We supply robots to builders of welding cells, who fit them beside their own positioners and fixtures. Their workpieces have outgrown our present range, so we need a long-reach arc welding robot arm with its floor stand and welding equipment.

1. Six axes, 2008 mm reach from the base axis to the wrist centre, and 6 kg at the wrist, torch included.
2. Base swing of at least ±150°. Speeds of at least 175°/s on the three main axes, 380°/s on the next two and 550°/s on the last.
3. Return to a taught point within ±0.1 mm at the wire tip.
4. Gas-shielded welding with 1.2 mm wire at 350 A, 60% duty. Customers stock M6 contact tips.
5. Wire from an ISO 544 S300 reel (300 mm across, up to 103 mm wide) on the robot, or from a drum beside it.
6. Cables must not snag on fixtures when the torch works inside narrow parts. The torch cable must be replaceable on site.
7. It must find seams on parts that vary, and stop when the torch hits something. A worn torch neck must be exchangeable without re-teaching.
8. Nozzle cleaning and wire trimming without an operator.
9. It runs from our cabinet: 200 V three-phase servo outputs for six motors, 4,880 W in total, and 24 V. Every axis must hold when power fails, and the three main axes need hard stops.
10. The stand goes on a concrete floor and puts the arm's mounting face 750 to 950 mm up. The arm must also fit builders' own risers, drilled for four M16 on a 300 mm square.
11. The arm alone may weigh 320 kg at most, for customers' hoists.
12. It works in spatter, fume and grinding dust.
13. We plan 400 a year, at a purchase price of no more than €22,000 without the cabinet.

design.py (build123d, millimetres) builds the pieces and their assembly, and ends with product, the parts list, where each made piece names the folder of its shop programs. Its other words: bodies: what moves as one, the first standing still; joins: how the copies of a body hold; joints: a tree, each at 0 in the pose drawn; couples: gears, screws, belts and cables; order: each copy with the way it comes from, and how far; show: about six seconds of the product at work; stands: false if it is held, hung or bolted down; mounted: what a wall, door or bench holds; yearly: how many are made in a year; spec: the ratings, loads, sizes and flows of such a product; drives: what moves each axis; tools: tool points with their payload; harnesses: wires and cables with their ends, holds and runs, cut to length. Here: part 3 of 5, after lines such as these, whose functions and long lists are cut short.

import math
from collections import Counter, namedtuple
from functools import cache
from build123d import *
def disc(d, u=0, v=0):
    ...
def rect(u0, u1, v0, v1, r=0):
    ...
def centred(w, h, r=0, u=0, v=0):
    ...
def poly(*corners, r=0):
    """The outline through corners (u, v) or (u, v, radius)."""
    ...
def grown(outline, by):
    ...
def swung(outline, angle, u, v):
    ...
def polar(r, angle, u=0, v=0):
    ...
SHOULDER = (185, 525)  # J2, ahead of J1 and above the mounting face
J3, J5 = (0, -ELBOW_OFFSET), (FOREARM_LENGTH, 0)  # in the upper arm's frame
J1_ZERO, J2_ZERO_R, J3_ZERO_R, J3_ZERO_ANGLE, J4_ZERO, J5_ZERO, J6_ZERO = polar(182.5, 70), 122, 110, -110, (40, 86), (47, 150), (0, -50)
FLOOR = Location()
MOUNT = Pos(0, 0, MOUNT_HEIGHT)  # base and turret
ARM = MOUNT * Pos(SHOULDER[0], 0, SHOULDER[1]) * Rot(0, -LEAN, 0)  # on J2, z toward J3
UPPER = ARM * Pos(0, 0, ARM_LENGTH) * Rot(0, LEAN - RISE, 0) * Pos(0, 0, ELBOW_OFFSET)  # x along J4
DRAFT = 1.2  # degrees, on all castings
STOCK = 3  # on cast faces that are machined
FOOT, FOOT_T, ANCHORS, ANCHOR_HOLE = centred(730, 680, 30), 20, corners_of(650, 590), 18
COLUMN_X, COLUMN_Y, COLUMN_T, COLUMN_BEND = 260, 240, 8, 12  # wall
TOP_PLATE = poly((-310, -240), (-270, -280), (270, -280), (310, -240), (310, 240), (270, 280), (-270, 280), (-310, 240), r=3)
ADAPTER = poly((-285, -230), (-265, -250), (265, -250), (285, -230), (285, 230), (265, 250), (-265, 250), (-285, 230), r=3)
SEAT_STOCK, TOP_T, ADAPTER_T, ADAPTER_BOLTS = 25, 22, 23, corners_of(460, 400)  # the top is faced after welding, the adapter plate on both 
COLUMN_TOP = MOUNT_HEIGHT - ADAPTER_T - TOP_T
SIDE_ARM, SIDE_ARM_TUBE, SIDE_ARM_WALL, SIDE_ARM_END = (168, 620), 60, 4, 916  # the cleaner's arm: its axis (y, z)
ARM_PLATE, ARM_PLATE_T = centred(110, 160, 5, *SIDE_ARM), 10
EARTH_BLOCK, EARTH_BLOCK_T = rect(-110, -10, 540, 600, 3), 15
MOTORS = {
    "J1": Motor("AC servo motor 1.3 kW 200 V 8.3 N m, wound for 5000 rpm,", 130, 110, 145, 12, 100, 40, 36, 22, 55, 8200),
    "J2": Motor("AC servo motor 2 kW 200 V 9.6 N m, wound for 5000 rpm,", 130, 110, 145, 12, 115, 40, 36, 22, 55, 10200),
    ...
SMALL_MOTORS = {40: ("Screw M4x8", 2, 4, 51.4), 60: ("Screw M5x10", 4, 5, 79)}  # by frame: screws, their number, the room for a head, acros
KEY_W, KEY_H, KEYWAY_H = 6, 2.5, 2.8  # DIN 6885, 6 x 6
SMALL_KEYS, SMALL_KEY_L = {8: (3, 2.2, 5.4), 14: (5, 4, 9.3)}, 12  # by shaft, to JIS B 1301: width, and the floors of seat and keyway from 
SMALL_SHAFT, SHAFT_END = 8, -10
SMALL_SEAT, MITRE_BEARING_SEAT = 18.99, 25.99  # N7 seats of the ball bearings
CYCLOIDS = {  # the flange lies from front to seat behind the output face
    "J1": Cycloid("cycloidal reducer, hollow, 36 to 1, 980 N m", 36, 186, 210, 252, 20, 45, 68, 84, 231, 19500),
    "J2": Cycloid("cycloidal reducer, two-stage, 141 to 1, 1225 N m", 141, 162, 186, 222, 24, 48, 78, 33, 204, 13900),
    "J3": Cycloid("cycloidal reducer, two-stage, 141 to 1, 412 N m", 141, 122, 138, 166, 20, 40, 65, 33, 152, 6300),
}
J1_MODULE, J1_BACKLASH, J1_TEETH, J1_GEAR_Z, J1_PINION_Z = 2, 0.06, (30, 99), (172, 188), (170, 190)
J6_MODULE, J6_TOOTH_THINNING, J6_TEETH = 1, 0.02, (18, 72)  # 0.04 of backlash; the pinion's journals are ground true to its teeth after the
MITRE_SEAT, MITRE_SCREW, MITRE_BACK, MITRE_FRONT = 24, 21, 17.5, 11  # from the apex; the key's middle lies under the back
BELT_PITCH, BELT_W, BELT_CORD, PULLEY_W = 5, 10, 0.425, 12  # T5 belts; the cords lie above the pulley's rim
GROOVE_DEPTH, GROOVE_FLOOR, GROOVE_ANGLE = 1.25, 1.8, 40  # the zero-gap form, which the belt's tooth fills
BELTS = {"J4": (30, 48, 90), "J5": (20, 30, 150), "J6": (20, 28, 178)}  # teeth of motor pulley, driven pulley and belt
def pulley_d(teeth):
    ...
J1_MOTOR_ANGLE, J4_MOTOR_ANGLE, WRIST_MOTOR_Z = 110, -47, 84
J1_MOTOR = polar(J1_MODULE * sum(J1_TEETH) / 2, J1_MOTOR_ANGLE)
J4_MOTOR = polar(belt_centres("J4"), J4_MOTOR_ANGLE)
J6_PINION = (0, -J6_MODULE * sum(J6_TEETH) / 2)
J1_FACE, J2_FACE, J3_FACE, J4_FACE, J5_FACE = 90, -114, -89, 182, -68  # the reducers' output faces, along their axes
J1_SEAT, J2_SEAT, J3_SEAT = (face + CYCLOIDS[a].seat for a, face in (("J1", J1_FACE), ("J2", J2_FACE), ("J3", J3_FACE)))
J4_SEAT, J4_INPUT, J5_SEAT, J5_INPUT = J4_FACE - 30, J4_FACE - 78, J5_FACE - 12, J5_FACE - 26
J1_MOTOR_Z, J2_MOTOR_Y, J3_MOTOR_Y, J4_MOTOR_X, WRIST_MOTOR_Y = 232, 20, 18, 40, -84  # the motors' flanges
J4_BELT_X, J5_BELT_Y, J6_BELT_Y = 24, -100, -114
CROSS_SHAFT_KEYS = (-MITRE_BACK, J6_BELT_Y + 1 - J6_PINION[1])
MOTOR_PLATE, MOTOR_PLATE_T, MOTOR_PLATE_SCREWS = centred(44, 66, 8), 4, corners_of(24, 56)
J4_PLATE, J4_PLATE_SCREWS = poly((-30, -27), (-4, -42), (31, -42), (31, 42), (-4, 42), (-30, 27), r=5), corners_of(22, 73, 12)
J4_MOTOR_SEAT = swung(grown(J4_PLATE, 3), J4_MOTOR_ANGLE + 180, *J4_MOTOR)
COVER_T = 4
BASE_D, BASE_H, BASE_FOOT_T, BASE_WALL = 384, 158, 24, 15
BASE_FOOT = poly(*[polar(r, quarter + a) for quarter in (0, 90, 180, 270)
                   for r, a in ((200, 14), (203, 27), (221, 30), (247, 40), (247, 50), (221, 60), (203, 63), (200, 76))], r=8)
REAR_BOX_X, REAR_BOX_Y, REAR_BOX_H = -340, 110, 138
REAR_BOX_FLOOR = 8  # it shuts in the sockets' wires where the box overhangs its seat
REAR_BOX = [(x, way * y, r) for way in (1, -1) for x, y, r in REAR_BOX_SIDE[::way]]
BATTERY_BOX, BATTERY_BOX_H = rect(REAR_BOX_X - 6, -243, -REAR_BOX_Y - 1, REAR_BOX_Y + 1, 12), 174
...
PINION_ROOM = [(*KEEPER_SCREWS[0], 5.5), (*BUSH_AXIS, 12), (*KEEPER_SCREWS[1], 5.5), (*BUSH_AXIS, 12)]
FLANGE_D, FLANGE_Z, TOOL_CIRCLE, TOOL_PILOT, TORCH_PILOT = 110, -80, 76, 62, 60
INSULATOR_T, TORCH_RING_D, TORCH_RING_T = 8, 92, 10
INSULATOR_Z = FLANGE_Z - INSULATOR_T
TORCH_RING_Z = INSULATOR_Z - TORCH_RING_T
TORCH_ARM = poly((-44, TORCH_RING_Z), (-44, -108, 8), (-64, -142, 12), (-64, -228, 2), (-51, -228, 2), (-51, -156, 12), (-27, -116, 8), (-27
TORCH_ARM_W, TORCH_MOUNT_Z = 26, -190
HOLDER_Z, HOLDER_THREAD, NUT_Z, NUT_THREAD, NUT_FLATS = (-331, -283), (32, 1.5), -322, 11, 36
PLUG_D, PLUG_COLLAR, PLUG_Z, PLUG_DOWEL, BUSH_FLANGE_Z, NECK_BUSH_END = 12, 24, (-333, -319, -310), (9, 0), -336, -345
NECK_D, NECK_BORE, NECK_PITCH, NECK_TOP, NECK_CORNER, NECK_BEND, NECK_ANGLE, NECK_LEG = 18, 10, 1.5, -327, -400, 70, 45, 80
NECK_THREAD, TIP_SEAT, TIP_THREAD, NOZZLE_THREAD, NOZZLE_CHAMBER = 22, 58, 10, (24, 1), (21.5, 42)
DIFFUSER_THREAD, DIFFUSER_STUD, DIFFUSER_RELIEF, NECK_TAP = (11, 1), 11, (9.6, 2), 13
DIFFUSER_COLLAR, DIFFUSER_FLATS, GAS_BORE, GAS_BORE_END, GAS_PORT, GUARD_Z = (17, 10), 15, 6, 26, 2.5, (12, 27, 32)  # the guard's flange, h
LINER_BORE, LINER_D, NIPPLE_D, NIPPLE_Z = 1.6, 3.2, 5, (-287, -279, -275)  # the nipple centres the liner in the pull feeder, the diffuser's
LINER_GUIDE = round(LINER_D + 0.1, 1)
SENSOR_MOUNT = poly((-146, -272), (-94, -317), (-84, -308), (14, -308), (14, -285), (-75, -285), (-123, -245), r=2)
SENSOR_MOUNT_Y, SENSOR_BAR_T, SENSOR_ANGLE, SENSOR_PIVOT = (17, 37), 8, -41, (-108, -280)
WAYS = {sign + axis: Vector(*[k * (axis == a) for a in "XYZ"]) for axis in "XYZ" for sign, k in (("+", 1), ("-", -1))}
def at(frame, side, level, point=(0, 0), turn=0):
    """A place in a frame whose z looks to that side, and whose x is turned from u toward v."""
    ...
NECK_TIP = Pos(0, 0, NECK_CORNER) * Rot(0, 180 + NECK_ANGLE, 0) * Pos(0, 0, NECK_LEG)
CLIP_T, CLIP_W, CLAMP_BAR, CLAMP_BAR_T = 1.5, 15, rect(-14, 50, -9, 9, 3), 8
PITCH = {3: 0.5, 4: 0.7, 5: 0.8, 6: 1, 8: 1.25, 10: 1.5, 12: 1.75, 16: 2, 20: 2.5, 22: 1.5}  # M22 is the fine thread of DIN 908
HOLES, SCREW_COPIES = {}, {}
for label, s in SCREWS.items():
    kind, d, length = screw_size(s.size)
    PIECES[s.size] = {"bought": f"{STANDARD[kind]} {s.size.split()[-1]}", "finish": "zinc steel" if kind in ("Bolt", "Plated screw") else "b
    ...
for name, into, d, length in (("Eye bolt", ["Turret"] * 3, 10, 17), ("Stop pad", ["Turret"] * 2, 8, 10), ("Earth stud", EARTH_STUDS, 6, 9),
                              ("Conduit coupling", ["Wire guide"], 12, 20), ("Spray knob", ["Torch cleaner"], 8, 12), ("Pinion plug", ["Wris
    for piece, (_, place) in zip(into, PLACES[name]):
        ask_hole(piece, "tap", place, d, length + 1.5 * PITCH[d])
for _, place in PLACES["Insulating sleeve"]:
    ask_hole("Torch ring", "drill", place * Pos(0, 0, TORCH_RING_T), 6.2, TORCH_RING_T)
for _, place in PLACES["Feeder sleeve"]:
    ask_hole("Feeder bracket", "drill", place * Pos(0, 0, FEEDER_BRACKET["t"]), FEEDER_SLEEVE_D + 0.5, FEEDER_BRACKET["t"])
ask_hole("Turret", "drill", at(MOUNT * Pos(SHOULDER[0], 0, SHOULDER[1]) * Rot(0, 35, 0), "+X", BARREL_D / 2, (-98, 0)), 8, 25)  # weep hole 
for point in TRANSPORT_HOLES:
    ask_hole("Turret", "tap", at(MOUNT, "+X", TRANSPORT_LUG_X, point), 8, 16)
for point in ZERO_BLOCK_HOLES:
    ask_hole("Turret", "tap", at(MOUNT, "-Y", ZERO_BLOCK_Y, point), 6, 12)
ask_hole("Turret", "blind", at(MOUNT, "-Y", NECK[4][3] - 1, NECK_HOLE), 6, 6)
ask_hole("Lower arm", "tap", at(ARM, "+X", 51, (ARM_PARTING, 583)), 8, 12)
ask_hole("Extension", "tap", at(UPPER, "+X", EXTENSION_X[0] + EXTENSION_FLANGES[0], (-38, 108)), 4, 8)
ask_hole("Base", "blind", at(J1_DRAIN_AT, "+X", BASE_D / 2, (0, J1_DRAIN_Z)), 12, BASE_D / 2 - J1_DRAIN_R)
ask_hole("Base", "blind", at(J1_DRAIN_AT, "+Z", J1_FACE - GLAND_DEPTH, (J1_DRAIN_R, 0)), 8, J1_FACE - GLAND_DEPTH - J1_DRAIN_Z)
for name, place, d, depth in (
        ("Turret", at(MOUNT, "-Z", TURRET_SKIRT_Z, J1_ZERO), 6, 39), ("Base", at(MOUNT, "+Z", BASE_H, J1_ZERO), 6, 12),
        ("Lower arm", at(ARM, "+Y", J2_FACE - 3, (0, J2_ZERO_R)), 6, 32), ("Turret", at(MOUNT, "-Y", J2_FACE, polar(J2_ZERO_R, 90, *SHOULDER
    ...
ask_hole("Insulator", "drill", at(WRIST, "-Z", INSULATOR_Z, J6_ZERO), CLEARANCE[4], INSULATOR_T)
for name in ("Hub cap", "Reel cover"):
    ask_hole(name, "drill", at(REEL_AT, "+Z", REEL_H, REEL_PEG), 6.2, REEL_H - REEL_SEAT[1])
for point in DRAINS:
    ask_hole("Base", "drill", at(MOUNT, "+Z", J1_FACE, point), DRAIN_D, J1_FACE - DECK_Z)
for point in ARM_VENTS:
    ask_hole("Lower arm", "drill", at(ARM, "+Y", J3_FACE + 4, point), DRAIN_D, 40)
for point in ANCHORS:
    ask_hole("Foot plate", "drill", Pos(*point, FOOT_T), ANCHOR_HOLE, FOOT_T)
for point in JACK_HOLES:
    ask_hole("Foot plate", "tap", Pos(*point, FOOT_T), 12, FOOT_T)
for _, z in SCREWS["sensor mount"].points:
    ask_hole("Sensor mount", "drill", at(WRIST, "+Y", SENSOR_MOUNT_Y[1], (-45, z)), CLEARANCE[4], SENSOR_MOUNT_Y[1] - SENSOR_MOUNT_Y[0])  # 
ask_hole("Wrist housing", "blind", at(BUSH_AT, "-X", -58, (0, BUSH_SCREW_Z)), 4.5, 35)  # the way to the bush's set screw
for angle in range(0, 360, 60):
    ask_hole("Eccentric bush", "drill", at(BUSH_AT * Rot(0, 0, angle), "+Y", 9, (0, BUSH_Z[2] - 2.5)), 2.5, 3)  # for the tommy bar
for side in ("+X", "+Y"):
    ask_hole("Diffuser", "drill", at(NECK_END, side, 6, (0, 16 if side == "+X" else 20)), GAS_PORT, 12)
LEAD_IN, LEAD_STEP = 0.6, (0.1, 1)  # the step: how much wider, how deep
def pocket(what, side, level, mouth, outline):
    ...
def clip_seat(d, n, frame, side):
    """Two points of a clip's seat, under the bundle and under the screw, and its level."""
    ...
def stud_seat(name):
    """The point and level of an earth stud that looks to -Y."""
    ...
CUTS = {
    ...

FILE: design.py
    "Neck nut": [pocket("spanner flat", "-Z", NUT_Z - 5, BUSH_FLANGE_Z - 4, swung(rect(NUT_FLATS / 2, 34, -16, 16, 6), angle, 0, 0)) for angle in range(0, 360, 60)],
    "Diffuser": [pocket("spanner flat", "-Z", DIFFUSER_COLLAR[1] + 0.5, 0, swung(rect(DIFFUSER_FLATS / 2, 22, -12, 12, 4), angle, 0, 0)) for angle in (0, 180)],
    "Reel cover": [pocket("wire notch", "-Z", WIRE_Z + 22, REEL_PAN_H - 5, swung(centred(30, 32, 7.5, REEL_D / 2), -WIRE_OUTLET_ANGLE - 9, 0, 0))],
}

# ================================================================ plates: axis, outline, from, to, and their cut-outs
PLATES = {
    "Foot plate": ("Z", FOOT, 0, FOOT_T),
    "Top plate": ("Z", TOP_PLATE, COLUMN_TOP, COLUMN_TOP + TOP_T),
    "Adapter plate": ("Z", ADAPTER, -ADAPTER_T, 0),
    "Earth block": ("X", EARTH_BLOCK, COLUMN_X, COLUMN_X + EARTH_BLOCK_T),
    "Side arm plate": ("X", ARM_PLATE, COLUMN_X, COLUMN_X + ARM_PLATE_T),
    "Nut plate": ("Z", centred(30, 42, 3, -52), -SIDE_ARM_WALL - 10, -SIDE_ARM_WALL),  # in the side arm
    "Base lid": ("Z", BASE_LID, BATTERY_BOX_H, BATTERY_BOX_H + COVER_T),
    "Base floor": ("Z", BASE_FLOOR, BASE_FLOOR_Z - BASE_FLOOR_T, BASE_FLOOR_Z),
    "Connector plate": ("X", CONNECTOR_PLATE, REAR_BOX_X - COVER_T, REAR_BOX_X, *[centred(*SOCKET_CUT, 2, *p) for p in SOCKETS]),
    "J1 stop block": ("Z", J1_STOP, J1_STOP_Z, J1_STOP_Z + J1_STOP_T),
    "Turret side cover": ("Y", TURRET_COVER, CABLE_BOX_Y[0] - COVER_T, CABLE_BOX_Y[0]),
    "Turret top cover": ("Z", TOP_COVER, HUMP_TOP, HUMP_TOP + COVER_T),
    "Reel bracket": ("Y", REEL_BRACKET, REEL_BRACKET_Y, REEL_BRACKET_Y + REEL_BRACKET_T),
    "Wire guide": ("X", rect(-15, 15, 0, WIRE_Z + 15, 1), -10, 10),
    "Arm cover": ("Y", ARM_COVER, ARM_FACE - COVER_T, ARM_FACE),
    "Clamp bar": ("Z", CLAMP_BAR, 0, CLAMP_BAR_T),
    "Elbow side cover": ("Y", ELBOW_COVER, ELBOW_BOX_Y - COVER_T, ELBOW_BOX_Y),
    "Feeder insulator": ("Z", rect(-244, -86, -44, 40, 3), FEEDER_FLOOR - FEEDER_INSULATOR_T, FEEDER_FLOOR),
    "Output plate": ("X", ARM_FLANGE, OUTPUT_PLATE_X, EXTENSION_X[0]),
    "Extension cover": ("Y", EXTENSION_COVER, EXTENSION_FACE - EXTENSION_COVER_T, EXTENSION_FACE),
    "Forearm hatch": ("Y", HATCH, FOREARM_Y[0] - EXTENSION_COVER_T, FOREARM_Y[0]),
    "Motor plate": ("Z", MOTOR_PLATE, 0, MOTOR_PLATE_T, disc(30.4), *[[(u - 2, v, 2.25), (u + 2, v, 2.25)] for u, v in MOTOR_PLATE_SCREWS]),
    "J4 motor plate": ("Z", J4_PLATE, 0, MOTOR_PLATE_T, disc(50.4), *[[(u - 2, v, 2.25), (u + 2, v, 2.25)] for u, v in J4_PLATE_SCREWS]),
    "Wrist cover": ("Y", WRIST_COVER, WRIST_BARREL_Y[1], WRIST_BARREL_Y[1] + EXTENSION_COVER_T),
    "Bearing retainer": ("Z", grown(WRIST_BLOCK, -0.2), RETAINER_Z, WRIST_BLOCK_Z[0]),
    "Pinion keeper": ("Z", grown(PINION_ROOM, -1), PINION_BEARINGS_Z[0] - KEEPER_T, PINION_BEARINGS_Z[0], disc(16.5, *J6_PINION)),
    "Torch arm": ("Y", TORCH_ARM, -TORCH_ARM_W / 2, TORCH_ARM_W / 2),
    "Sensor mount": ("Y", SENSOR_MOUNT, *SENSOR_MOUNT_Y),
    "Sensor bar": ("Z", rect(-34, 186, -9, 9, 2), 0, SENSOR_BAR_T),
}

# ================================================================ turned pieces: (diameter, z, chamfer), up the outside and down the bore
J4_HUB, HALF = J4_INPUT - J4_BELT_X, PULLEY_W / 2
J4_PULLEY_D, J5_PULLEY_D, J6_PULLEY_D = (pulley_d(BELTS[a][1]) for a in ("J4", "J5", "J6"))
CENTRE_GEAR_D, J1_PINION_D = J1_MODULE * (J1_TEETH[1] + 2), J1_MODULE * (J1_TEETH[0] + 2)
RING_GEAR_D, J6_PINION_D = J6_MODULE * (J6_TEETH[1] + 2), J6_MODULE * (J6_TEETH[0] + 2)
PROFILES = {
    "Cable tube": [(62, DECK_Z - 5, 3), (98, DECK_Z - 5, 0.5), (98, DECK_Z, 0.5), (TUBE_D - 0.05, DECK_Z), (TUBE_D - 0.05, TUBE_TOP, 1.5), (62, TUBE_TOP, 1.5)],
    "Centre gear": [(80, J1_GEAR_Z[0], 0.6), (CENTRE_GEAR_D, J1_GEAR_Z[0]), (CENTRE_GEAR_D, J1_GEAR_Z[1]), (86, J1_GEAR_Z[1]), (86, J1_BEARING_Z),
                    (80, J1_BEARING_Z, 0.6)],
    "J1 pinion": [(32, J1_PINION_Z[0]), (J1_PINION_D, J1_PINION_Z[0]), (J1_PINION_D, J1_PINION_Z[1]), (40, J1_PINION_Z[1]), (40, J1_MOTOR_Z - 6, 1),
                  (22, J1_MOTOR_Z - 6, 0.6), (22, J1_PINION_Z[0] + 5), (32, J1_PINION_Z[0] + 5)],
    "J3 stop pin": [(8.5, -J3_PIN_DEPTH), (J3_PIN_D + 0.05, -J3_PIN_DEPTH, 1), (J3_PIN_D + 0.05, J3_BUFFER_H), (34, J3_BUFFER_H, 0.5), (34, J3_BUFFER_H + 4, 1),
                    (8.5, J3_BUFFER_H + 4)],  # the bore lets the air out of its seat
    "J4 seal ring": [(140, -16, 0.6), (175, -16, 0.6), (175, -3, 1), (140, -3, 0.6)],
    "J4 pulley": [(64, -HALF, 0.5), (J4_PULLEY_D, -HALF), (J4_PULLEY_D, HALF), (70, HALF), (70, J4_HUB + 2, 0.5), (64, J4_HUB + 2, 0.5), (64, J4_HUB),
                  (47, J4_HUB), (47, J4_HUB - 10), (64, J4_HUB - 10)],
    "Hollow shaft": [(40, HOLLOW_SHAFT_END, 1), (44, HOLLOW_SHAFT_END, 0.5), (44, EXTENSION_X[0] - 3), (SPIGOT_D - 0.05, EXTENSION_X[0] - 3, 0.5),
                     (SPIGOT_D - 0.05, EXTENSION_X[0] + 4, 0.8), (40, EXTENSION_X[0] + 4, 2)],
    "J5 pulley": [(35, -HALF - 1.5, 0.3), (40, -HALF - 1.5), (40, -HALF), (J5_PULLEY_D, -HALF), (J5_PULLEY_D, HALF), (SMALL_SEAT, HALF, 0.3),
                  (SMALL_SEAT, 0), (15, 0), (15, -HALF), (35, -HALF)],
    "J6 pulley": [(8, -HALF - 2, 0.3), (10.5, -HALF - 2), (10.5, -HALF), (J6_PULLEY_D, -HALF), (J6_PULLEY_D, HALF), (8, HALF, 0.3)],
    "Seal sleeve": [(J5_SLEEVE_BORE, J5_FACE + 0.2), (J5_SEAL[0] - 1.4, J5_FACE + 0.2), (J5_SEAL[0], J5_FACE + 1.6), (J5_SEAL[0], WRIST_BARREL_Y[0]),
                    (J5_SLEEVE_BORE, WRIST_BARREL_Y[0], 0.5)],  # the cone leads the lip on
    "Cross shaft": [(0, J6_BELT_Y - HALF - J6_PINION[1]), (SMALL_SHAFT, J6_BELT_Y - HALF - J6_PINION[1], 0.5), (SMALL_SHAFT, SHAFT_END, 0.5), (0, SHAFT_END)],
    "Pinion shaft": [(0, J6_PINION_Z[0]), (J6_PINION_D, J6_PINION_Z[0]), (J6_PINION_D, J6_PINION_Z[1]), (11, J6_PINION_Z[1]), (11, PINION_BEARINGS_Z[0]),
                     (PRESSED_SHAFT, PINION_BEARINGS_Z[0]), (PRESSED_SHAFT, SPACER_Z[0]), (SLIDING_SHAFT, SPACER_Z[0]), (SLIDING_SHAFT, PINION_TOP, 0.5), (0, PINION_TOP)],
    "Eccentric bush": [(14, BUSH_Z[0]), (BUSH_D - 0.01, BUSH_Z[0]), (BUSH_D - 0.01, BUSH_Z[1], 0.3), (18, BUSH_Z[1]), (18, BUSH_Z[2], 0.3), (14, BUSH_Z[2])],
    "Bearing spacer": [(8.1, SPACER_Z[0]), (11, SPACER_Z[0], 0.2), (11, SPACER_Z[1], 0.2), (8.1, SPACER_Z[1])],
    "Ring gear": [(WRIST_BORE, RING_SPIGOT_Z), (J6_BEARING_BORE, RING_SPIGOT_Z, 0.3), (J6_BEARING_BORE, J6_BEARING_Z[1]), (68, J6_BEARING_Z[1], 0.3), (68, RING_GEAR_Z[0]),
                  (RING_GEAR_D, RING_GEAR_Z[0]), (RING_GEAR_D, RING_GEAR_Z[1]), (55, RING_GEAR_Z[1]), (55, WRIST_BLOCK_Z[1], 1), (WRIST_BORE, WRIST_BLOCK_Z[1], 0.5)],
    "Tool flange": [(TOOL_PILOT, FLANGE_Z, 0.6), (FLANGE_D, FLANGE_Z, 0.6), (FLANGE_D, RETAINER_Z - 1, 1), (FLANGE_SEAL[0], RETAINER_Z - 1), (FLANGE_SEAL[0], J6_BEARING_Z[0] - 1),
                    (FLANGE_SEAL[0] - 1.2, J6_BEARING_Z[0]), (J6_BEARING_BORE, J6_BEARING_Z[0]), (J6_BEARING_BORE, RING_SPIGOT_Z - CRUSH, 0.5), (WRIST_BORE, RING_SPIGOT_Z - CRUSH),
                    (WRIST_BORE, FLANGE_Z + 5), (TOOL_PILOT, FLANGE_Z + 5)],
    "Insulator": [(46, INSULATOR_Z - 2.5, 1), (TORCH_PILOT - 0.02, INSULATOR_Z - 2.5, 0.4), (TORCH_PILOT - 0.02, INSULATOR_Z), (FLANGE_D, INSULATOR_Z, 1), (FLANGE_D, FLANGE_Z, 0.6),
                  (TOOL_PILOT - 0.02, FLANGE_Z), (TOOL_PILOT - 0.02, FLANGE_Z + 1.8, 0.3), (46, FLANGE_Z + 1.8, 1)],
    "Torch ring": [(52, TORCH_RING_Z, 0.8), (TORCH_RING_D, TORCH_RING_Z, 0.8), (TORCH_RING_D, INSULATOR_Z, 0.5), (TORCH_PILOT, INSULATOR_Z, 0.3), (TORCH_PILOT, INSULATOR_Z - 3),
                   (52, INSULATOR_Z - 3, 0.8)],
    "Neck nut": [(23.2, BUSH_FLANGE_Z - 4), (40, BUSH_FLANGE_Z - 4, 1.5), (40, NUT_Z, 0.5), (HOLDER_THREAD[0], NUT_Z), (HOLDER_THREAD[0], NUT_Z - NUT_THREAD), (30.5, NUT_Z - NUT_THREAD),
                 (30.5, BUSH_FLANGE_Z), (23.2, BUSH_FLANGE_Z)],
    "Neck bush": [(NECK_D + 1, NECK_BUSH_END), (23, NECK_BUSH_END, 0.5), (23, BUSH_FLANGE_Z), (30, BUSH_FLANGE_Z), (30, PLUG_Z[0]), (NECK_D + 1, PLUG_Z[0])],
    "Neck plug": [(NECK_D + 0.1, PLUG_Z[0]), (PLUG_COLLAR - 0.2, PLUG_Z[0], 0.3), (PLUG_COLLAR - 0.2, PLUG_Z[1], 0.5), (PLUG_D - 0.01, PLUG_Z[1]), (PLUG_D - 0.01, PLUG_Z[2], 0.3),
                  (7, PLUG_Z[2]), (7, NECK_TOP), (NECK_D + 0.1, NECK_TOP)],
    "Diffuser": [(GAS_BORE, -DIFFUSER_STUD, 1), (DIFFUSER_THREAD[0], -DIFFUSER_STUD, 0.7), (DIFFUSER_THREAD[0], 0), (DIFFUSER_COLLAR[0], 0, 0.3), (*DIFFUSER_COLLAR, 0.3),
                 (12, DIFFUSER_COLLAR[1]), (12, 36), (10, 40), (10, TIP_SEAT, 0.8), (5, TIP_SEAT), (5, TIP_SEAT - TIP_THREAD - 2), (LINER_GUIDE, TIP_SEAT - TIP_THREAD - 2.5),
                 (LINER_GUIDE, GAS_BORE_END + 0.8), (GAS_BORE, GAS_BORE_END)],
    "Nozzle": [(24.4, -13), (27, -13, 0.4), (27, 42), (21, 50), (18, 98), (15, 98), (15, NOZZLE_CHAMBER[1] + 1.95), NOZZLE_CHAMBER, (NOZZLE_CHAMBER[0], GUARD_Z[0] + 0.1),
               (23, GUARD_Z[0] + 0.1), (23, 3), (NOZZLE_THREAD[0], 3), (NOZZLE_THREAD[0], -10), (24.4, -10)],
}


# ================================================================ features
def tangents(outline):
    """For each circle of an outline, where the band meets it and where it leaves it."""
    runs = []
    for (u0, v0, r0), (u1, v1, r1) in zip(outline, outline[1:] + outline[:1]):
        out = math.degrees(math.atan2(v1 - v0, u1 - u0) - math.acos((r0 - r1) / math.hypot(u1 - u0, v1 - v0)))
        runs.append(out)
    return list(zip(runs[-1:] + runs[:-1], runs))


def segments(outline):
    """An outline as lines (start, end) and arcs (start, middle, end)."""
    angles, out = tangents(outline), []
    for k, ((u, v, r), (meets, leaves)) in enumerate(zip(outline, angles)):
        turn = (leaves - meets) % 360 if r > 0 else -((meets - leaves) % 360)
        if r:
            out.append([polar(r, meets + turn * f, u, v) for f in (0, 0.5, 1)])
        u1, v1, r1 = outline[(k + 1) % len(outline)]
        out.append([polar(r, leaves, u, v), polar(r1, leaves, u1, v1)])
    return out


def sketch(axis, outline, level):
    plane = {"X": Plane.YZ.offset(level), "Y": Plane.XZ.offset(-level), "Z": Plane.XY.offset(level)}[axis]
    with BuildLine() as rim:
        if len(outline) == 1:
            CenterArc(outline[0][:2], outline[0][2], 0, 360)
        else:
            for points in segments(outline):
                Line(*points) if len(points) == 2 else ThreePointArc(*points)
    return plane * Face(Wire(rim.edges()))


def prism(axis, outline, a, b, edge=0):
    """An outline extruded along an axis from a to b, with its rims chamfered."""
    with BuildPart() as part:
        extrude(sketch(axis, outline, a), amount=b - a, dir=WAYS["+" + axis])
        if edge:
            chamfer([e for f in part.faces().filter_by(getattr(Axis, axis)) for e in f.edges()], edge)
    return part.part


def drafted(axis, outline, a, b, parting, edges=(0, 0)):
    """A cast body from a to b: full size at the parting, drafted away from it, its two rims rounded."""
    levels = [a, parting, b] if a < parting < b else [a, b]
    with BuildPart() as part:
        loft([sketch(axis, grown(outline, -abs(level - parting) * math.tan(math.radians(DRAFT))), level) for level in levels], ruled=True)
        for end, radius in zip((0, -1), edges):
            if radius:
                fillet(part.faces().sort_by(getattr(Axis, axis))[end].edges(), radius)
    return part.part


def turned(*profile):
    """A body of revolution about Z through (diameter, z) or (diameter, z, chamfer)."""
    with BuildPart() as part:
        with BuildSketch(Plane.XZ):
            with BuildLine():
                Polyline(*chamfered(profile), close=True)
            make_face()
        revolve(axis=Axis.Z)
    return part.part


def chamfered(profile):
    """A turned profile as (radius, z), with its chamfers cut."""
    points, out = [Vector(p[0] / 2, p[1]) for p in profile], []
    for k, here in enumerate(points):
        ends = [here + (points[n % len(points)] - here).normalized() * profile[k][2] for n in (k - 1, k + 1)] if len(profile[k]) > 2 else [here]
        out += [(p.X, p.Y) for p in ends]
    return out


def block(x0, x1, y0, y1, z0, z1, r=3):
    return prism("Z", rect(x0, x1, y0, y1, r), z0, z1, r / 3)


def ring(bore, d, z0, z1, edge=0):
    rim = (edge,) if edge else ()
    return turned((bore, z0), (d, z0, *rim), (d, z1, *rim), (bore, z1))


@cache
def hole_shape(kind, d, depth):
    """What a drill, tap or reamer takes out; a blind, tapped or reamed hole ends in its drill's point."""
    if kind in ("drill", "sink"):
        return ring(0, d, -depth, 0)
    if kind == "blind":
        return turned((0, 0), (0, -depth - 0.3 * d), (d, -depth), (d, 0))
    core, past = (d - PITCH[d], 1.5 * PITCH[d] + 0.3) if kind == "tap" else (round(d) - 0.2, 0.5)
    return turned((0, 0), (0, -depth - past - 0.3 * core), (core, -depth - past), (core, -depth), (d, -depth), (d, 0))

def holes(name):
    return [h.place * hole_shape(h.kind, h.d, h.depth) for h in HOLES.get(name, [])]


def cut_shape(cut):
    depth = abs(cut.mouth - cut.level)
    if cut.kind in ("face", "pocket"):
        return prism(cut.side[1], cut.outline, cut.level, cut.mouth)
    (u, v, r), = cut.outline
    wide, step = 2 * r + LEAD_STEP[0], depth - LEAD_STEP[1]
    mouth = {"seat": [(2 * r, depth - LEAD_IN), (2 * r + 2 * LEAD_IN, depth)], "deep seat": [(2 * r, step), (wide, step), (wide, depth)]}.get(cut.kind, [(2 * r, depth)])
    return at(FLOOR, cut.side, cut.level, (u, v)) * turned((cut.keep, 0), (2 * r, 0), *mouth, (cut.keep, depth))


def machined(name, *bodies, less=()):
    """A piece's bodies, less its hollows, its milled cuts and the holes for its screws."""
    faces, pockets = ([cut_shape(cut) for cut in CUTS.get(name, []) if (cut.kind == "face") == facing] for facing in (True, False))
    with BuildPart() as part:
        add(bodies)
        for hollows in (*less, *faces, pockets, holes(name)):
            if hollows:
                add(hollows, mode=Mode.SUBTRACT)
    return part.part


def tooth_gaps(module, teeth, z0, z1, backlash):
    """The ring of metal that a hob takes from a blank; a gap lies on +x."""
    pitch, angle = module * teeth / 2, math.radians(20)
    base, root, tip = pitch * math.cos(angle), pitch - 1.25 * module, pitch + module + 0.1

    def half(r):
        roll = math.acos(base / r)
        return math.degrees((module * math.pi / 2 + backlash) / (2 * pitch) + math.tan(roll) - roll - math.tan(angle) + angle)

    low = max(base + 0.01, root)
    flank = [(r, half(r)) for r in (tip, (tip + low) / 2 - 0.1 * module, low)]
    with BuildPart() as gaps:
        with BuildSketch(Plane.XY.offset(z0)):
            Circle(tip + 2)
            edges = []
            for k in range(teeth):
                down, up = ([polar(r, 360 * k / teeth + way * a) for r, a in flank + [(root, flank[-1][1])]] for way in (-1, 1))
                path = [down[2], down[3], up[3], up[2]] if low > root else [down[2], up[2]]
                edges += [Edge.make_three_point_arc(*down[:3]), *map(Edge.make_line, path, path[1:]), Edge.make_three_point_arc(*up[2::-1]),
                          Edge.make_line(up[0], polar(tip, 360 * (k + 1) / teeth - flank[0][1]))]
            add(Face(Wire(edges)), mode=Mode.SUBTRACT)
        extrude(amount=z1 - z0)
    return gaps.part


def pulley_groove(teeth, over=0):
    """The groove on +x, from rim to rim."""
    rim = pulley_d(teeth) / 2
    mouth = GROOVE_FLOOR / 2 + (GROOVE_DEPTH + over) * math.tan(math.radians(GROOVE_ANGLE / 2))
    return [(rim + over, -mouth), (rim - GROOVE_DEPTH, -GROOVE_FLOOR / 2), (rim - GROOVE_DEPTH, GROOVE_FLOOR / 2), (rim + over, mouth)]


def pulley_gaps(teeth, half=PULLEY_W / 2):
    with BuildPart() as gaps:
        with BuildSketch():
            with PolarLocations(0, teeth):
                Polygon(*pulley_groove(teeth, 0.3)[::-1], align=None)
        extrude(amount=half, both=True)
    return gaps.part


def clip_boss(d, n, frame, side, root):
    """The cast boss under a cable clip, from the level of its root."""
    ends, level = clip_seat(d, n, frame, side)
    return prism(side[1], [(*end, 9) for end in ends], root, level + (2 if side[0] == "+" else -2))


def stud_boss(name):
    point, level = stud_seat(name)
    return prism("Y", disc(18, *point), level - 2, level + 12)


# ================================================================ castings: outer body, cored rooms, finished piece
@cache
def base_body():
    with BuildPart() as body:
        add(drafted("Z", disc(BASE_D), -STOCK, BASE_H + STOCK, -STOCK))
        add(drafted("Z", BASE_FOOT, -STOCK, BASE_FOOT_T + 1, -STOCK, (0, 3)))
        add(drafted("Z", REAR_BOX, -STOCK, REAR_BOX_H, -STOCK, (0, 6)))
        add(drafted("Z", J1_STOP_BOSS, REAR_BOX_H - 2, J1_STOP_Z + STOCK, REAR_BOX_H - 2))
        add([drafted("Z", centred(34, 40, 4, x, -184), -STOCK, BASE_FOOT_T - 2, -STOCK, (0, 2)) for x in (-70, 70)])  # pads for a fence on the floor
        add(drafted("Z", BATTERY_BOX, -STOCK, BATTERY_BOX_H + STOCK, -STOCK))
    return body.part


@cache
def base_rooms():
    inside = BASE_D - 2 * BASE_WALL
    drain_rib = Rot(0, 0, J1_DRAIN_ANGLE) * prism("X", disc(26, 0, J1_DRAIN_Z), 80, BASE_D / 2)
    with BuildPart() as well:
        add(turned((0, J1_FACE + 6), (202, J1_FACE + 6), (208, DECK_Z + 17, 3), (inside - 4, DECK_Z + 17, 6), (inside, BASE_H + 30), (0, BASE_H + 30)))
        add(drain_rib, mode=Mode.SUBTRACT)
    with BuildPart() as cellar:
        add(prism("Z", rect(REAR_BOX_X + 13, -194, -98, 98, 22), REAR_BOX_FLOOR, REAR_BOX_H - 10, 4))
        add(prism("Z", rect(REAR_BOX_X + 14, -259, -86, 86, 12), 100, BATTERY_BOX_H + 30))
        add(prism("Z", J1_STOP_BOSS, REAR_BOX_H - 22, REAR_BOX_H), mode=Mode.SUBTRACT)
        add(prism("Z", rect(-230, -140, -55, 55, 10), REAR_BOX_FLOOR, DECK_Z))
        add(turned((0, -30), (inside, -30), (inside - 4, DECK_Z + 2, 6), (182, DECK_Z + 2), (176, DECK_Z - STOCK), (TUBE_D - 8, DECK_Z - STOCK),
                   (TUBE_D - 8, J1_FACE + 6), (0, J1_FACE + 6)))
        with PolarLocations(0, 4, 45):
            add(prism("Y", poly((100, 76), (100, 66), (182, 10), (182, 76)), -6, 6), mode=Mode.SUBTRACT)  # ribs to the bolts
        add([prism("Z", disc(26, *p), BASE_FLOOR_Z - STOCK, 30) for p in BASE_FLOOR_SCREWS], mode=Mode.SUBTRACT)  # bosses for the floor
        add([drain_rib, prism("X", disc(20, *EARTH_STUD), EARTH_STUD_X - 2, -190)], mode=Mode.SUBTRACT)
        add(clip_boss(20, 1, MOUNT, "-Z", DECK_Z + 5), mode=Mode.SUBTRACT)
    return well.part, cellar.part


def make_base():
    return machined("Base", base_body(), less=base_rooms())


def neck_sections(wall=0):
    return [sketch("Z", grown(poly((x0 + 3, y0, 20), (x1 - 3, y0, 62), (x1, y1, 17), (x0, y1, 17)), -wall), z) for z, x0, x1, y0, y1 in NECK]


@cache
def turret_body():
    low, high = TURRET_RIM_Z
    with BuildPart() as box:
        add(drafted("Y", CABLE_BOX, CABLE_BOX_Y[0] - STOCK, CABLE_BOX_Y[1], 0, (0, 8)))
        add(prism("Z", CABLE_BOX_NOSE, 150, 400), mode=Mode.SUBTRACT)
    with BuildPart() as body:
        add(turned((0, J1_SEAT - STOCK - 2.5), (GEAR_CASE_D - 4, J1_SEAT - STOCK), (GEAR_CASE_D, TURRET_SKIRT_Z - 2), (SKIRT_LAND[0] + 2, TURRET_SKIRT_Z - 1),
                   (SKIRT_LAND[0] + 4, TURRET_SKIRT_Z - STOCK - 0.5), (BASE_D - 7, TURRET_SKIRT_Z - STOCK), (BASE_D - 7, low - 1),
                   (TURRET_RIM_D, low, 3), (TURRET_RIM_D, high, 5), (GEAR_CASE_D + 10, high + 3), (GEAR_CASE_D - 20, GEAR_CASE_TOP - 4), (0, GEAR_CASE_TOP)))
        loft(neck_sections())
        add(drafted("Y", disc(BARREL_D, *SHOULDER), *BARREL_Y, 0, (7, 14)))
        add(box.part)
        add(drafted("Y", HUMP, *HUMP_Y, 0, (6, 6)))
        add(drafted("Y", rect(J1_MOTOR[0] - 71, J1_MOTOR[0] + 71, 187, J1_MOTOR_Z + 7, 10), 0, REEL_BRACKET_Y + STOCK, 0))  # the J1 motor's pad
        add(drafted("Z", [(J1_MOTOR[0], 0, 46), (*J1_MOTOR, 42)], 152, 170, 170, (4, 0)))  # under the pinion
        add(drafted("Y", centred(38, 37, 16, EYE[0], EYE_SEAT - 15.5), EYE[1] - 18, -170, -170, (12, 0)))  # the lifting eye's boss
        add(drafted("Y", rect(225, TRANSPORT_LUG_X, 284, 320, 6), -62, 12, 0, (3, 3)))  # transport lug
        add(drafted("Y", centred(46, 50, 7, SHOULDER[0], 657), ZERO_BLOCK_Y, -84, -84, (3, 3)))  # zero block of J2
        add(drafted("Y", [(134, 305, 3.5), (160, 396, 3.5)], -104, -95, -95, (2, 0)))  # rib on the neck
        add(drafted("Y", rect(296, 320, 492, 558, 6), -78, -62, -62, (2, 2)))  # levelling pad
        add(drafted("Y", rect(191, 203, 148, 180, 3), -17, 17, 0))  # stop lug of J1
        add(drafted("Y", FRONT_PAD_BOSS, FRONT_PAD[0] - 24, 0, 0, (6, 0)))
    return body.part


@cache
def turret_rooms():
    wall = CABLE_BOX_WALL
    with BuildPart() as cables:
        add(drafted("Y", grown(CABLE_BOX, -wall), CABLE_BOX_Y[0] + 9, CABLE_BOX_Y[1] - wall - 2, 0))
        add(prism("Z", poly((98, -200), (240, -200), (240, 80), (150, 80), (150, -115)), 150, 400), mode=Mode.SUBTRACT)
        add(prism("Y", poly((-220, 260), (50, 260), (50, 412), (-12, 412, 30), (-58, 363), (-220, 363), r=6), HUMP_Y[0] + wall, HUMP_Y[1] - wall - 1))
        loft(neck_sections(NECK_WALL))
        add(prism("Y", disc(BARREL_D - 30, *SHOULDER), -130, 40), mode=Mode.SUBTRACT)
        add(prism("Z", centred(600, 300, 0, 100), 470, 560), mode=Mode.SUBTRACT)
        add(turned((0, 150), (TURRET_RIM_D, 150), (TURRET_RIM_D, 193), (GEAR_CASE_D - 10, 193), (GEAR_CASE_D - 40, 210), (130, 210), (110, GEAR_CASE_TOP), (0, GEAR_CASE_TOP)),
            mode=Mode.SUBTRACT)
        add(prism("Y", TURRET_WINDOW, CABLE_BOX_Y[0] - 25, CABLE_BOX_Y[0] + 12))
        add(prism("Z", TOP_WINDOW, 350, HUMP_TOP + 25))
        add(prism("Z", rect(-122, -102, -12, 60, 4), 284, 304), mode=Mode.SUBTRACT)  # shelf for a clip
        add(clip_boss(42, 1, MOUNT, "-Y", -112), mode=Mode.SUBTRACT)
        add(prism("Z", rect(-53, -33, -126, -107, 4), 185, 350), mode=Mode.SUBTRACT)  # pillar behind it
        add(prism("Z", disc(56, *REAR_PAD), REAR_PAD_Z - 18, 330), mode=Mode.SUBTRACT)
    gears = turned((0, J1_SEAT - 30), (201, J1_SEAT - 30), (201, GEAR_ROOM_TOP - STOCK), (TUBE_D, GEAR_ROOM_TOP - STOCK), (TUBE_D, GEAR_CASE_TOP), (0, GEAR_CASE_TOP))
    gears += prism("Z", disc(64, *J1_MOTOR), 167, J1_MOTOR_Z - 8)
    return cables.part, gears, reducer_room("J2", SHOULDER, BARREL_Y[0], J2_SEAT) + prism("Y", disc(214, *SHOULDER), -35, -2, 8)


def reducer_room(axis, centre, mouth, seat_y):
    c = CYCLOIDS[axis]
    return at(FLOOR, "+Y", 0, centre) * turned((0, mouth - 25), (c.flange - 3, mouth - 25), (c.flange - 3, seat_y - STOCK), (c.pilot - 6, seat_y - STOCK),
                                                (c.pilot - 6, -3, 12), (40, -3), (40, 45), (0, 45))


def make_turret():
    return machined("Turret", turret_body(), less=turret_rooms())


@cache
def lower_arm_body():
    with BuildPart() as body:
        add(drafted("Y", ARM_SIDE, -220, -70, ARM_PARTING))
        add(prism("X", ARM_FRONT, -200, 200), mode=Mode.INTERSECT)
        for way, radius in zip((-1, 1), ARM_EDGES):
            flank = Counter(e for f in body.faces() if way * f.normal_at().Y > 0.5 for e in f.edges())
            fillet([e for e, count in flank.items() if count == 1], radius)
        add(drafted("Y", ARM_STOP, FRONT_PAD[0] - 18, ARM_PARTING, ARM_PARTING, (2, 0)))
        add(drafted("Y", ARM_STRIKER, REAR_PAD[1] - 14, REAR_PAD[1] + 14, ARM_PARTING, (2, 2)))
        add(drafted("Y", rect(25, 51, 560, 606, 8), -158, -104, ARM_PARTING, (6, 6)))  # boss for a user's bracket
        add(drafted("Y", disc(232), ARM_PARTING - 3, J2_FACE - 2.5, ARM_PARTING))  # the rim that covers the reducer's screws
        add(drafted("Y", disc(180), -125, J2_FACE + 6, ARM_PARTING))  # boss on the J2 carrier
    return body.part


@cache
def lower_arm_rooms():
    with BuildPart() as rooms:
        add(prism("Y", ARM_RECESS, -225, -100))
        add(prism("X", ARM_TROUGH, -200, 200), mode=Mode.INTERSECT)
        add([prism("Y", disc(18, *p), ARM_FACE - 2, -140) for p in ARM_COVER_SCREWS], mode=Mode.SUBTRACT)
        add([stud_boss("Lower arm"), *[clip_boss(42, n, ARM, "-Y", -140) for n in (2, 3)]], mode=Mode.SUBTRACT)
        add(prism("X", ARM_HOLLOW, -104, 32, 4))
        add([prism("Y", disc(56, *p), -160, -135) for p in ARM_CORE_HOLES])
    return rooms.part,


def make_lower_arm():
    return machined("Lower arm", lower_arm_body(), less=lower_arm_rooms())


@cache
def elbow_body():
    rear, front = ELBOW_X[0] - STOCK - 1, ELBOW_X[1] + STOCK + 1
    with BuildPart() as body:
        add(prism("X", ELBOW_SECTION, rear - 1, front + 1))
        add(drafted("X", [(*J4_MOTOR, BULGE_R + 1), (6, -6, 86), (0, -112, 32)], rear - 1, front + 1, rear - 1, (0, 16)))
        add(drafted("Y", rect(rear, front, -200, 150, 6), -110, 145, 0), mode=Mode.INTERSECT)
        add(drafted("Y", ELBOW_BOX, ELBOW_BOX_Y - STOCK, 0, 0))
        add(drafted("Y", ELBOW_NECK, *ELBOW_NECK_Y, 0, (8, 8)))
        add(drafted("Y", disc(ELBOW_BARREL_D, *J3), *ELBOW_BARREL_Y, 0, (4, 10)))
        add([drafted("Y", lug, ELBOW_BARREL_Y[0] + 1, 6, 0, (2, 2)) for lug in J3_STOP_LUGS])
        add(drafted("Y", [(*polar(r, J3_ZERO_ANGLE, *J3), size) for r, size in ((J3_ZERO_R, 9), (86, 14))], *J3_ZERO_LUG_Y, 0, (2, 2)))
    return body.part


@cache
def elbow_rooms():
    with BuildPart() as room:
        add(prism("X", BELT_ROOM, ELBOW_X[0] - 25, 124))
        add(prism("X", disc(72, *J4_MOTOR), 100, 164, 4))
        add(prism("X", swung(rect(0, 43, -17, 17, 5), J4_MOTOR_ANGLE + 180, *J4_MOTOR), 100, 150))  # for the motor's sockets
        add(prism("X", grown(J4_MOTOR_SEAT, -1), J4_MOTOR_X - STOCK, J4_MOTOR_X + 14), mode=Mode.SUBTRACT)  # the motor's bulkhead
        add(prism("X", disc(134), 100, J4_SEAT + 5))
        add(prism("X", disc(170), J4_SEAT + STOCK, ELBOW_X[1] + 28))
        add(prism("Y", ELBOW_WINDOW, ELBOW_BOX_Y - 25, -100))
        add(prism("Y", rect(62, 116, -10, 52, 12), -105, -40))
        add(prism("Y", [(88, -142, 12), (116, -106, 14), (116, -50, 14), (36, -50, 14), (36, -104, 14)], -33, 6, 4))  # in the neck
        add([stud_boss("Elbow"), clip_boss(42, 4, UPPER, "-Y", -95)], mode=Mode.SUBTRACT)
        for x, y, z in ELBOW_TIES:  # bridges for cable ties
            bridge = centred(28, 44, 9, x, y + math.copysign(22, y))
            add(prism("Z", bridge, z - 4, z + 4) - prism("Z", grown(bridge, -6), z - 4, z + 4), mode=Mode.SUBTRACT)
    return room.part, reducer_room("J3", J3, ELBOW_BARREL_Y[0], J3_SEAT)


def make_elbow():
    return machined("Elbow", elbow_body(), less=elbow_rooms())


@cache
def elbow_rear_cover_body():
    joint = ELBOW_X[0] + 2
    with BuildPart() as body:
        add(drafted("X", REAR_COVER, ELBOW_X[0] - REAR_COVER_RIM - 2, joint, joint, (2, 0)))
        add(drafted("X", grown(BELT_ROOM, 1.5), REAR_COVER_X - 2, joint, joint, (9, 0)))
    return body.part


@cache
def elbow_rear_cover_rooms():
    with BuildPart() as room:
        add(drafted("X", grown(BELT_ROOM, -5), REAR_COVER_X + 4, ELBOW_X[0] + 3, ELBOW_X[0] + 3, (5, 0)))
        add(drafted("X", rect(-34, 34, -86, -37, 10), REAR_COVER_X, REAR_COVER_X + 14, REAR_COVER_X, (0, 3)), mode=Mode.SUBTRACT)
        add(drafted("X", disc(16, *clip_seat(12, 2, UPPER, "-X")[0][1]), REAR_COVER_X, REAR_COVER_X + 10, REAR_COVER_X, (0, 2)), mode=Mode.SUBTRACT)
    return room.part,


def make_elbow_rear_cover():
    return machined("Elbow rear cover", elbow_rear_cover_body(), less=elbow_rear_cover_rooms())


@cache
def extension_body():
    rear, front = EXTENSION_X
    with BuildPart() as body:
        add(prism("X", EXTENSION_SECTION, rear, front))
        add(drafted("X", ARM_FLANGE, rear - 5, rear + EXTENSION_FLANGES[0], rear - 5, (0, 4)))
        add(drafted("X", ARM_FLANGE, front - EXTENSION_FLANGES[1], front + 5, front + 5, (4, 0)))
        add(drafted("Y", rect(rear - 4, front + 4, -100, 150, 6), -90, 90, 0), mode=Mode.INTERSECT)
    return body.part


@cache
def extension_rooms():
    rear, front = EXTENSION_X
    with BuildPart() as room:
        add(prism("X", grown(EXTENSION_SECTION, -8), rear + 26, front + 30))
        add(prism("X", disc(SPIGOT_D - 6), rear - 30, rear + 30))
        add([prism("Y", rect(x, x + 125, -30, 36, 12), EXTENSION_FACE - 22, -55) for x in (284, 447)])
        add([prism("Y", disc(14, *p), -80, -56) for p in EXTENSION_COVER_SCREWS], mode=Mode.SUBTRACT)
        add(prism("X", centred(7, 8, 3, EXTENSION_TIE[1] - 3.5, EXTENSION_TIE[2]), 443, 576), mode=Mode.SUBTRACT)  # bar for a cable tie
        add(prism("Y", rect(361, 379, -66, 31, 8), -50.5, -38.5), mode=Mode.SUBTRACT)  # post for a clip and the earth stud
    return room.part, prism("X", LUG_RECESS, rear + 14, rear + 45)


def make_extension():
    return machined("Extension", extension_body(), less=extension_rooms())


@cache
def forearm_body():
    rear, parting = EXTENSION_X[1], FOREARM_PARTING
    with BuildPart() as body:
        add(drafted("Y", FOREARM_SIDE, FOREARM_Y[0] - STOCK, FOREARM_Y[1], parting, (0, 5)))
        add(drafted("Y", disc(J5_PAD_D, *J5), parting, J5_PAD_Y + STOCK, parting))
        add(drafted("Y", rect(rear - 5, rear + 24, -75, 70, 8), -76, 73, parting, (0, 4)))
        add(prism("X", poly((-120, -90), (-64, -90), (-120, -5)), rear - 20, 760), mode=Mode.SUBTRACT)  # the chin slopes in
        add(drafted("Y", MOTOR_BOX, -80, MOTOR_BOX_Y, parting, (0, 9)))
        add(drafted("Y", rect(rear + 2, 720, -20, 70, 12), parting, -30, parting, (0, 6)))  # duct for the motor leads
    return body.part


@cache
def forearm_rooms():
    with BuildPart() as belts:
        add(prism("Y", grown(BELT_COVER, -6), FOREARM_Y[0] - 25, FOREARM_Y[1] - 8))
        add(prism("Y", rect(600, 772, 0, 150), WRIST_MOTOR_Y - 2, 0), mode=Mode.SUBTRACT)
        add(prism("Y", disc(104, *J5), J5_SEAT - 2, 0), mode=Mode.SUBTRACT)
        add([prism("Y", disc(14, *p), FOREARM_Y[0] - STOCK, 0) for p in BELT_COVER_SCREWS], mode=Mode.SUBTRACT)
        add(prism("Y", disc(J5_SEAL[1] - 2 * STOCK, *J5), -100, -40))
        add(prism("Y", grown(WRIST_MOTOR_WINDOW, -STOCK), -100, -60))
        add(prism("Y", rect(640, 762, 57, 121, 8), WRIST_MOTOR_Y + 8.5, MOTOR_BOX_Y - 7, 3))
        add(prism("Y", rect(641, 712, -12, 75, 8), -72, -37, 3))
        add(prism("Y", rect(642, 711, -11, 26, 8), FOREARM_Y[0] + 11, -60))
    return belts.part,


def make_forearm():
    return machined("Forearm", forearm_body(), less=forearm_rooms())


@cache
def belt_cover_body():
    joint = FOREARM_Y[0] + 2
    with BuildPart() as body:
        add(drafted("Y", BELT_COVER, BELT_COVER_Y, joint, joint, (8, 0)))
        add(drafted("Y", BELT_COVER_PANEL, BELT_COVER_Y - 6, joint - 10, joint, (7, 0)))
    return body.part


@cache
def belt_cover_rooms():
    joint = FOREARM_Y[0] + 3
    with BuildPart() as room:
        add(drafted("Y", grown(BELT_COVER, -5), BELT_COVER_Y + 4.5, joint, joint, (3.5, 0)))
        add(drafted("Y", grown(BELT_COVER_PANEL, -5), BELT_COVER_Y - 1.5, joint - 10, joint, (3, 0)))
        add([drafted("Y", disc(19, *p), BELT_COVER_Y - 4, joint + 1, BELT_COVER_Y - 4) for p in BELT_COVER_SCREWS], mode=Mode.SUBTRACT)
    return room.part,


def make_belt_cover():
    return machined("Belt cover", belt_cover_body(), less=belt_cover_rooms())


@cache
def wrist_housing_body():
    with BuildPart() as body:
        add(drafted("Z", WRIST_BLOCK, J6_COLLAR_Z - 6, WRIST_BLOCK_Z[1] + 1, J6_COLLAR_Z - 6, (0, 8)))
        add(drafted("Y", rect(-70, 70, J6_COLLAR_Z - 3.5, WRIST_BLOCK_Z[1], 5), -70, 70, WRIST_PARTING), mode=Mode.INTERSECT)
        add(drafted("Y", disc(WRIST_BARREL_D), WRIST_BARREL_Y[0] - 1.5, WRIST_BARREL_Y[1] + 1.5, WRIST_PARTING, (0, 7)))
        add(drafted("Y", disc(J5_SLEEVE_BORE + 5), J5_FACE - 5, -55, -55))
    return body.part

@cache
def wrist_housing_rooms():
    return turned((0, -75), (75, -75), (75, -36), (52, -36), (52, 0), (0, 0)),


def make_wrist_housing():
    return machined("Wrist housing", wrist_housing_body(), less=wrist_housing_rooms())


# ================================================================ plates and turned pieces
def plate(name):
    axis, outline, a, b, *windows = PLATES[name]
    return machined(name, prism(axis, outline, a, b), less=[prism(axis, window, a, b) for window in windows])


def lathed(name, *less):
    return machined(name, turned(*PROFILES[name]), less=less)


def make_key(z=0, shaft=SMALL_SHAFT):
    w, floor, _ = SMALL_KEYS[shaft]
    return prism("X", [(0, z + way * (SMALL_KEY_L - w) / 2, w / 2) for way in (-1, 1)], floor, floor + w)


def small_keyway(shaft=SMALL_SHAFT):
    w, _, floor = SMALL_KEYS[shaft]
    return prism("Z", rect(0, floor, -w / 2, w / 2), -30, 30)


def make_foot_plate():
    return plate("Foot plate")


def make_top_plate():
    return plate("Top plate")


def make_adapter_plate():
    return plate("Adapter plate")


def make_earth_block():
    return plate("Earth block")


def make_side_arm_plate():
    return plate("Side arm plate")


def make_nut_plate():
    return plate("Nut plate")


def make_pinion_keeper():
    return plate("Pinion keeper")


def make_base_lid():
    return plate("Base lid")


def make_base_floor():
    return plate("Base floor")


def make_connector_plate():
    return plate("Connector plate")


def make_j1_stop_block():
    return plate("J1 stop block")


def make_turret_side_cover():
    return plate("Turret side cover")


def make_turret_top_cover():
    return plate("Turret top cover")


def make_reel_bracket():
    return plate("Reel bracket")


def make_wire_guide():
    return plate("Wire guide")


def make_arm_cover():
    return plate("Arm cover")


def make_clamp_bar():
    return plate("Clamp bar")


def make_elbow_side_cover():
    return plate("Elbow side cover")


def make_feeder_insulator():
    return plate("Feeder insulator")


def make_output_plate():
    return plate("Output plate")


def make_extension_cover():
    return plate("Extension cover")


def make_forearm_hatch():
    return plate("Forearm hatch")


def make_motor_plate():
    return plate("Motor plate")


def make_j4_motor_plate():
    return plate("J4 motor plate")


def make_wrist_cover():
    return plate("Wrist cover")


def make_bearing_retainer():
    return plate("Bearing retainer")


def make_torch_arm():
    return plate("Torch arm")


def make_sensor_mount():
    return plate("Sensor mount")


def make_sensor_bar():
    return plate("Sensor bar")


def make_cable_tube():
    return lathed("Cable tube")


def make_j3_stop_pin():
    return lathed("J3 stop pin")


def make_j4_seal_ring():
    return lathed("J4 seal ring")


def make_hollow_shaft():
    return lathed("Hollow shaft")


def make_seal_sleeve():
    return lathed("Seal sleeve")


def make_eccentric_bush():
    return lathed("Eccentric bush")


def make_bearing_spacer():
    return lathed("Bearing spacer")


def make_tool_flange():
    return lathed("Tool flange")


def make_insulator():
    return lathed("Insulator")


def make_torch_ring():
    return lathed("Torch ring")


def make_neck_nut():
    return lathed("Neck nut")


def make_neck_bush():
    return lathed("Neck bush")


def make_neck_plug():
    return lathed("Neck plug")


def make_nozzle():
    return lathed("Nozzle")


def make_centre_gear():
    return lathed("Centre gear", tooth_gaps(J1_MODULE, J1_TEETH[1], *J1_GEAR_Z, J1_BACKLASH))


def make_j1_pinion():
    keyway = prism("Z", rect(0, MOTORS["J1"].shaft / 2 + KEYWAY_H, -KEY_W / 2, KEY_W / 2), J1_PINION_Z[0], J1_MOTOR_Z)
    return lathed("J1 pinion", tooth_gaps(J1_MODULE, J1_TEETH[0], *J1_PINION_Z, J1_BACKLASH), keyway)


def make_j4_pulley():
    return lathed("J4 pulley", pulley_gaps(BELTS["J4"][1]))


def make_j5_pulley():
    return lathed("J5 pulley", pulley_gaps(BELTS["J5"][1]))


def make_j6_pulley():
    return lathed("J6 pulley", pulley_gaps(BELTS["J6"][1]), small_keyway())


def make_cross_shaft():
    return lathed("Cross shaft", *map(make_key, CROSS_SHAFT_KEYS))


def make_pinion_shaft():
    return lathed("Pinion shaft", make_key(MITRE_BACK), tooth_gaps(J6_MODULE, J6_TEETH[0], *J6_PINION_Z, J6_TOOTH_THINNING))


def make_ring_gear():
    return lathed("Ring gear", tooth_gaps(J6_MODULE, J6_TEETH[1], *RING_GEAR_Z, J6_TOOTH_THINNING))


def make_diffuser():
    root, width = DIFFUSER_RELIEF
    return lathed("Diffuser", ring(root, DIFFUSER_COLLAR[0], -width, 0), ring(0, 6, TIP_SEAT - TIP_THREAD, TIP_SEAT))  # M6 for the contact tip


# ================================================================ bent, sawn and formed pieces
def make_column_half():  # both halves are alike, so the side arm fits front or back
    x, y, t = COLUMN_X, COLUMN_Y, COLUMN_T
    section = poly((t - x, -y), (x, -y, COLUMN_BEND + t), (x, y - t / 2), (x - t, y - t / 2), (x - t, t - y, COLUMN_BEND), (t - x, t - y))
    return machined("Column half", prism("Z", section, FOOT_T, COLUMN_TOP))


def make_side_arm():
    outside, start = centred(SIDE_ARM_TUBE, SIDE_ARM_TUBE, 8, *SIDE_ARM), COLUMN_X + ARM_PLATE_T
    return machined("Side arm", prism("X", outside, start, SIDE_ARM_END), less=[prism("X", grown(outside, -SIDE_ARM_WALL), start, SIDE_ARM_END)])


def make_feeder_bracket():
    rear, floor, top, half, t, bend = FEEDER_BRACKET.values()
    x = REAR_COVER_X
    return machined("Feeder bracket", prism("Y", poly((rear, floor), (x, floor, bend + t), (x, top), (x - t, top), (x - t, floor + t, bend), (rear, floor + t)), -half, half))


def make_reel_pan():
    r, t, bend, hole = REEL_D / 2, REEL_PAN_T, REEL_PAN_BEND, REEL_PAN_HOLE / 2
    with BuildPart() as pan:
        revolve(sketch("Y", poly((hole, 0), (r, 0, bend + t), (r, REEL_PAN_H), (r - t, REEL_PAN_H), (r - t, t, bend), (hole, t)), 0), Axis.Z)
        add(holes("Reel pan"), mode=Mode.SUBTRACT)
    return pan.part


def reel_cover_form(inset):
    r, top = REEL_D / 2 + 2.5 - inset, REEL_H - inset
    with BuildPart() as form:
        revolve(sketch("Y", poly((0, REEL_PAN_H - 4), (r, REEL_PAN_H - 4), (r - 5, top, 14 - inset), (0, top)), 0), Axis.Z)
    return form.part


def make_reel_cover():
    return machined("Reel cover", reel_cover_form(0), less=[reel_cover_form(REEL_COVER_T)])


def neck_tube(bore_d, d, top, leg):
    with BuildPart() as tube:
        with BuildLine(Plane.XZ):
            FilletPolyline((0, top), (0, NECK_CORNER), polar(leg, 270 - NECK_ANGLE, 0, NECK_CORNER), radius=NECK_BEND)
        with BuildSketch(Plane.XY.offset(top)):
            Circle(d / 2)
            Circle(bore_d / 2, mode=Mode.SUBTRACT)
        sweep()
    return tube.part


def make_torch_neck():
    return machined("Torch neck", neck_tube(NECK_BORE, NECK_D, NECK_TOP, NECK_LEG), less=[NECK_TIP * ring(0, DIFFUSER_THREAD[0], -NECK_TAP, 1)])


def make_neck_sleeve():
    return neck_tube(NECK_D - 0.1, NECK_D + 1.6, NECK_BUSH_END, NECK_LEG - 20)


def make_wire_liner():  # from the feed rolls to the contact tip; the gas flows round it
    return neck_tube(LINER_BORE, LINER_D, NIPPLE_Z[1], NECK_LEG + TIP_SEAT - 7)


def make_liner_nipple():
    low, seat_z, top = NIPPLE_Z
    return turned((LINER_D, low), (NIPPLE_D, low, 0.3), (NIPPLE_D, top, 0.5), (3, top), (LINER_BORE, seat_z + 1), (LINER_BORE, seat_z), (LINER_D, seat_z))


# ================================================================ bought: motors, with the flange on z = 0 and the shaft up
def motor_section(m):
    """A square whose corners are cut back to let the screws by."""
    a, b = m.square / 2, (m.holes / 2 - (SMALL_MOTORS[m.square][2] if m.square in SMALL_MOTORS else 8)) * math.sqrt(2) - m.square / 2
    return poly((a, -b), (a, b), (b, a), (-b, a), (-a, b), (-a, -b), (-b, -a), (b, -a))


def motor_socket(m, part):
    """The mouth of the power socket on the brake or of the signal socket on the encoder: radial on large motors, forward on small ones."""
    if m.square not in SMALL_MOTORS:
        z = -m.stator - (m.brake / 2 if part == "brake" else m.brake + m.encoder * 0.4)
        return at(FLOOR, "+X", m.square * (0.5 if part == "brake" else 0.36) + 14, (0, z))
    return Pos(m.square / 2 + 4.5, 6.4 if part == "brake" else -6.4, -m.stator - 2)
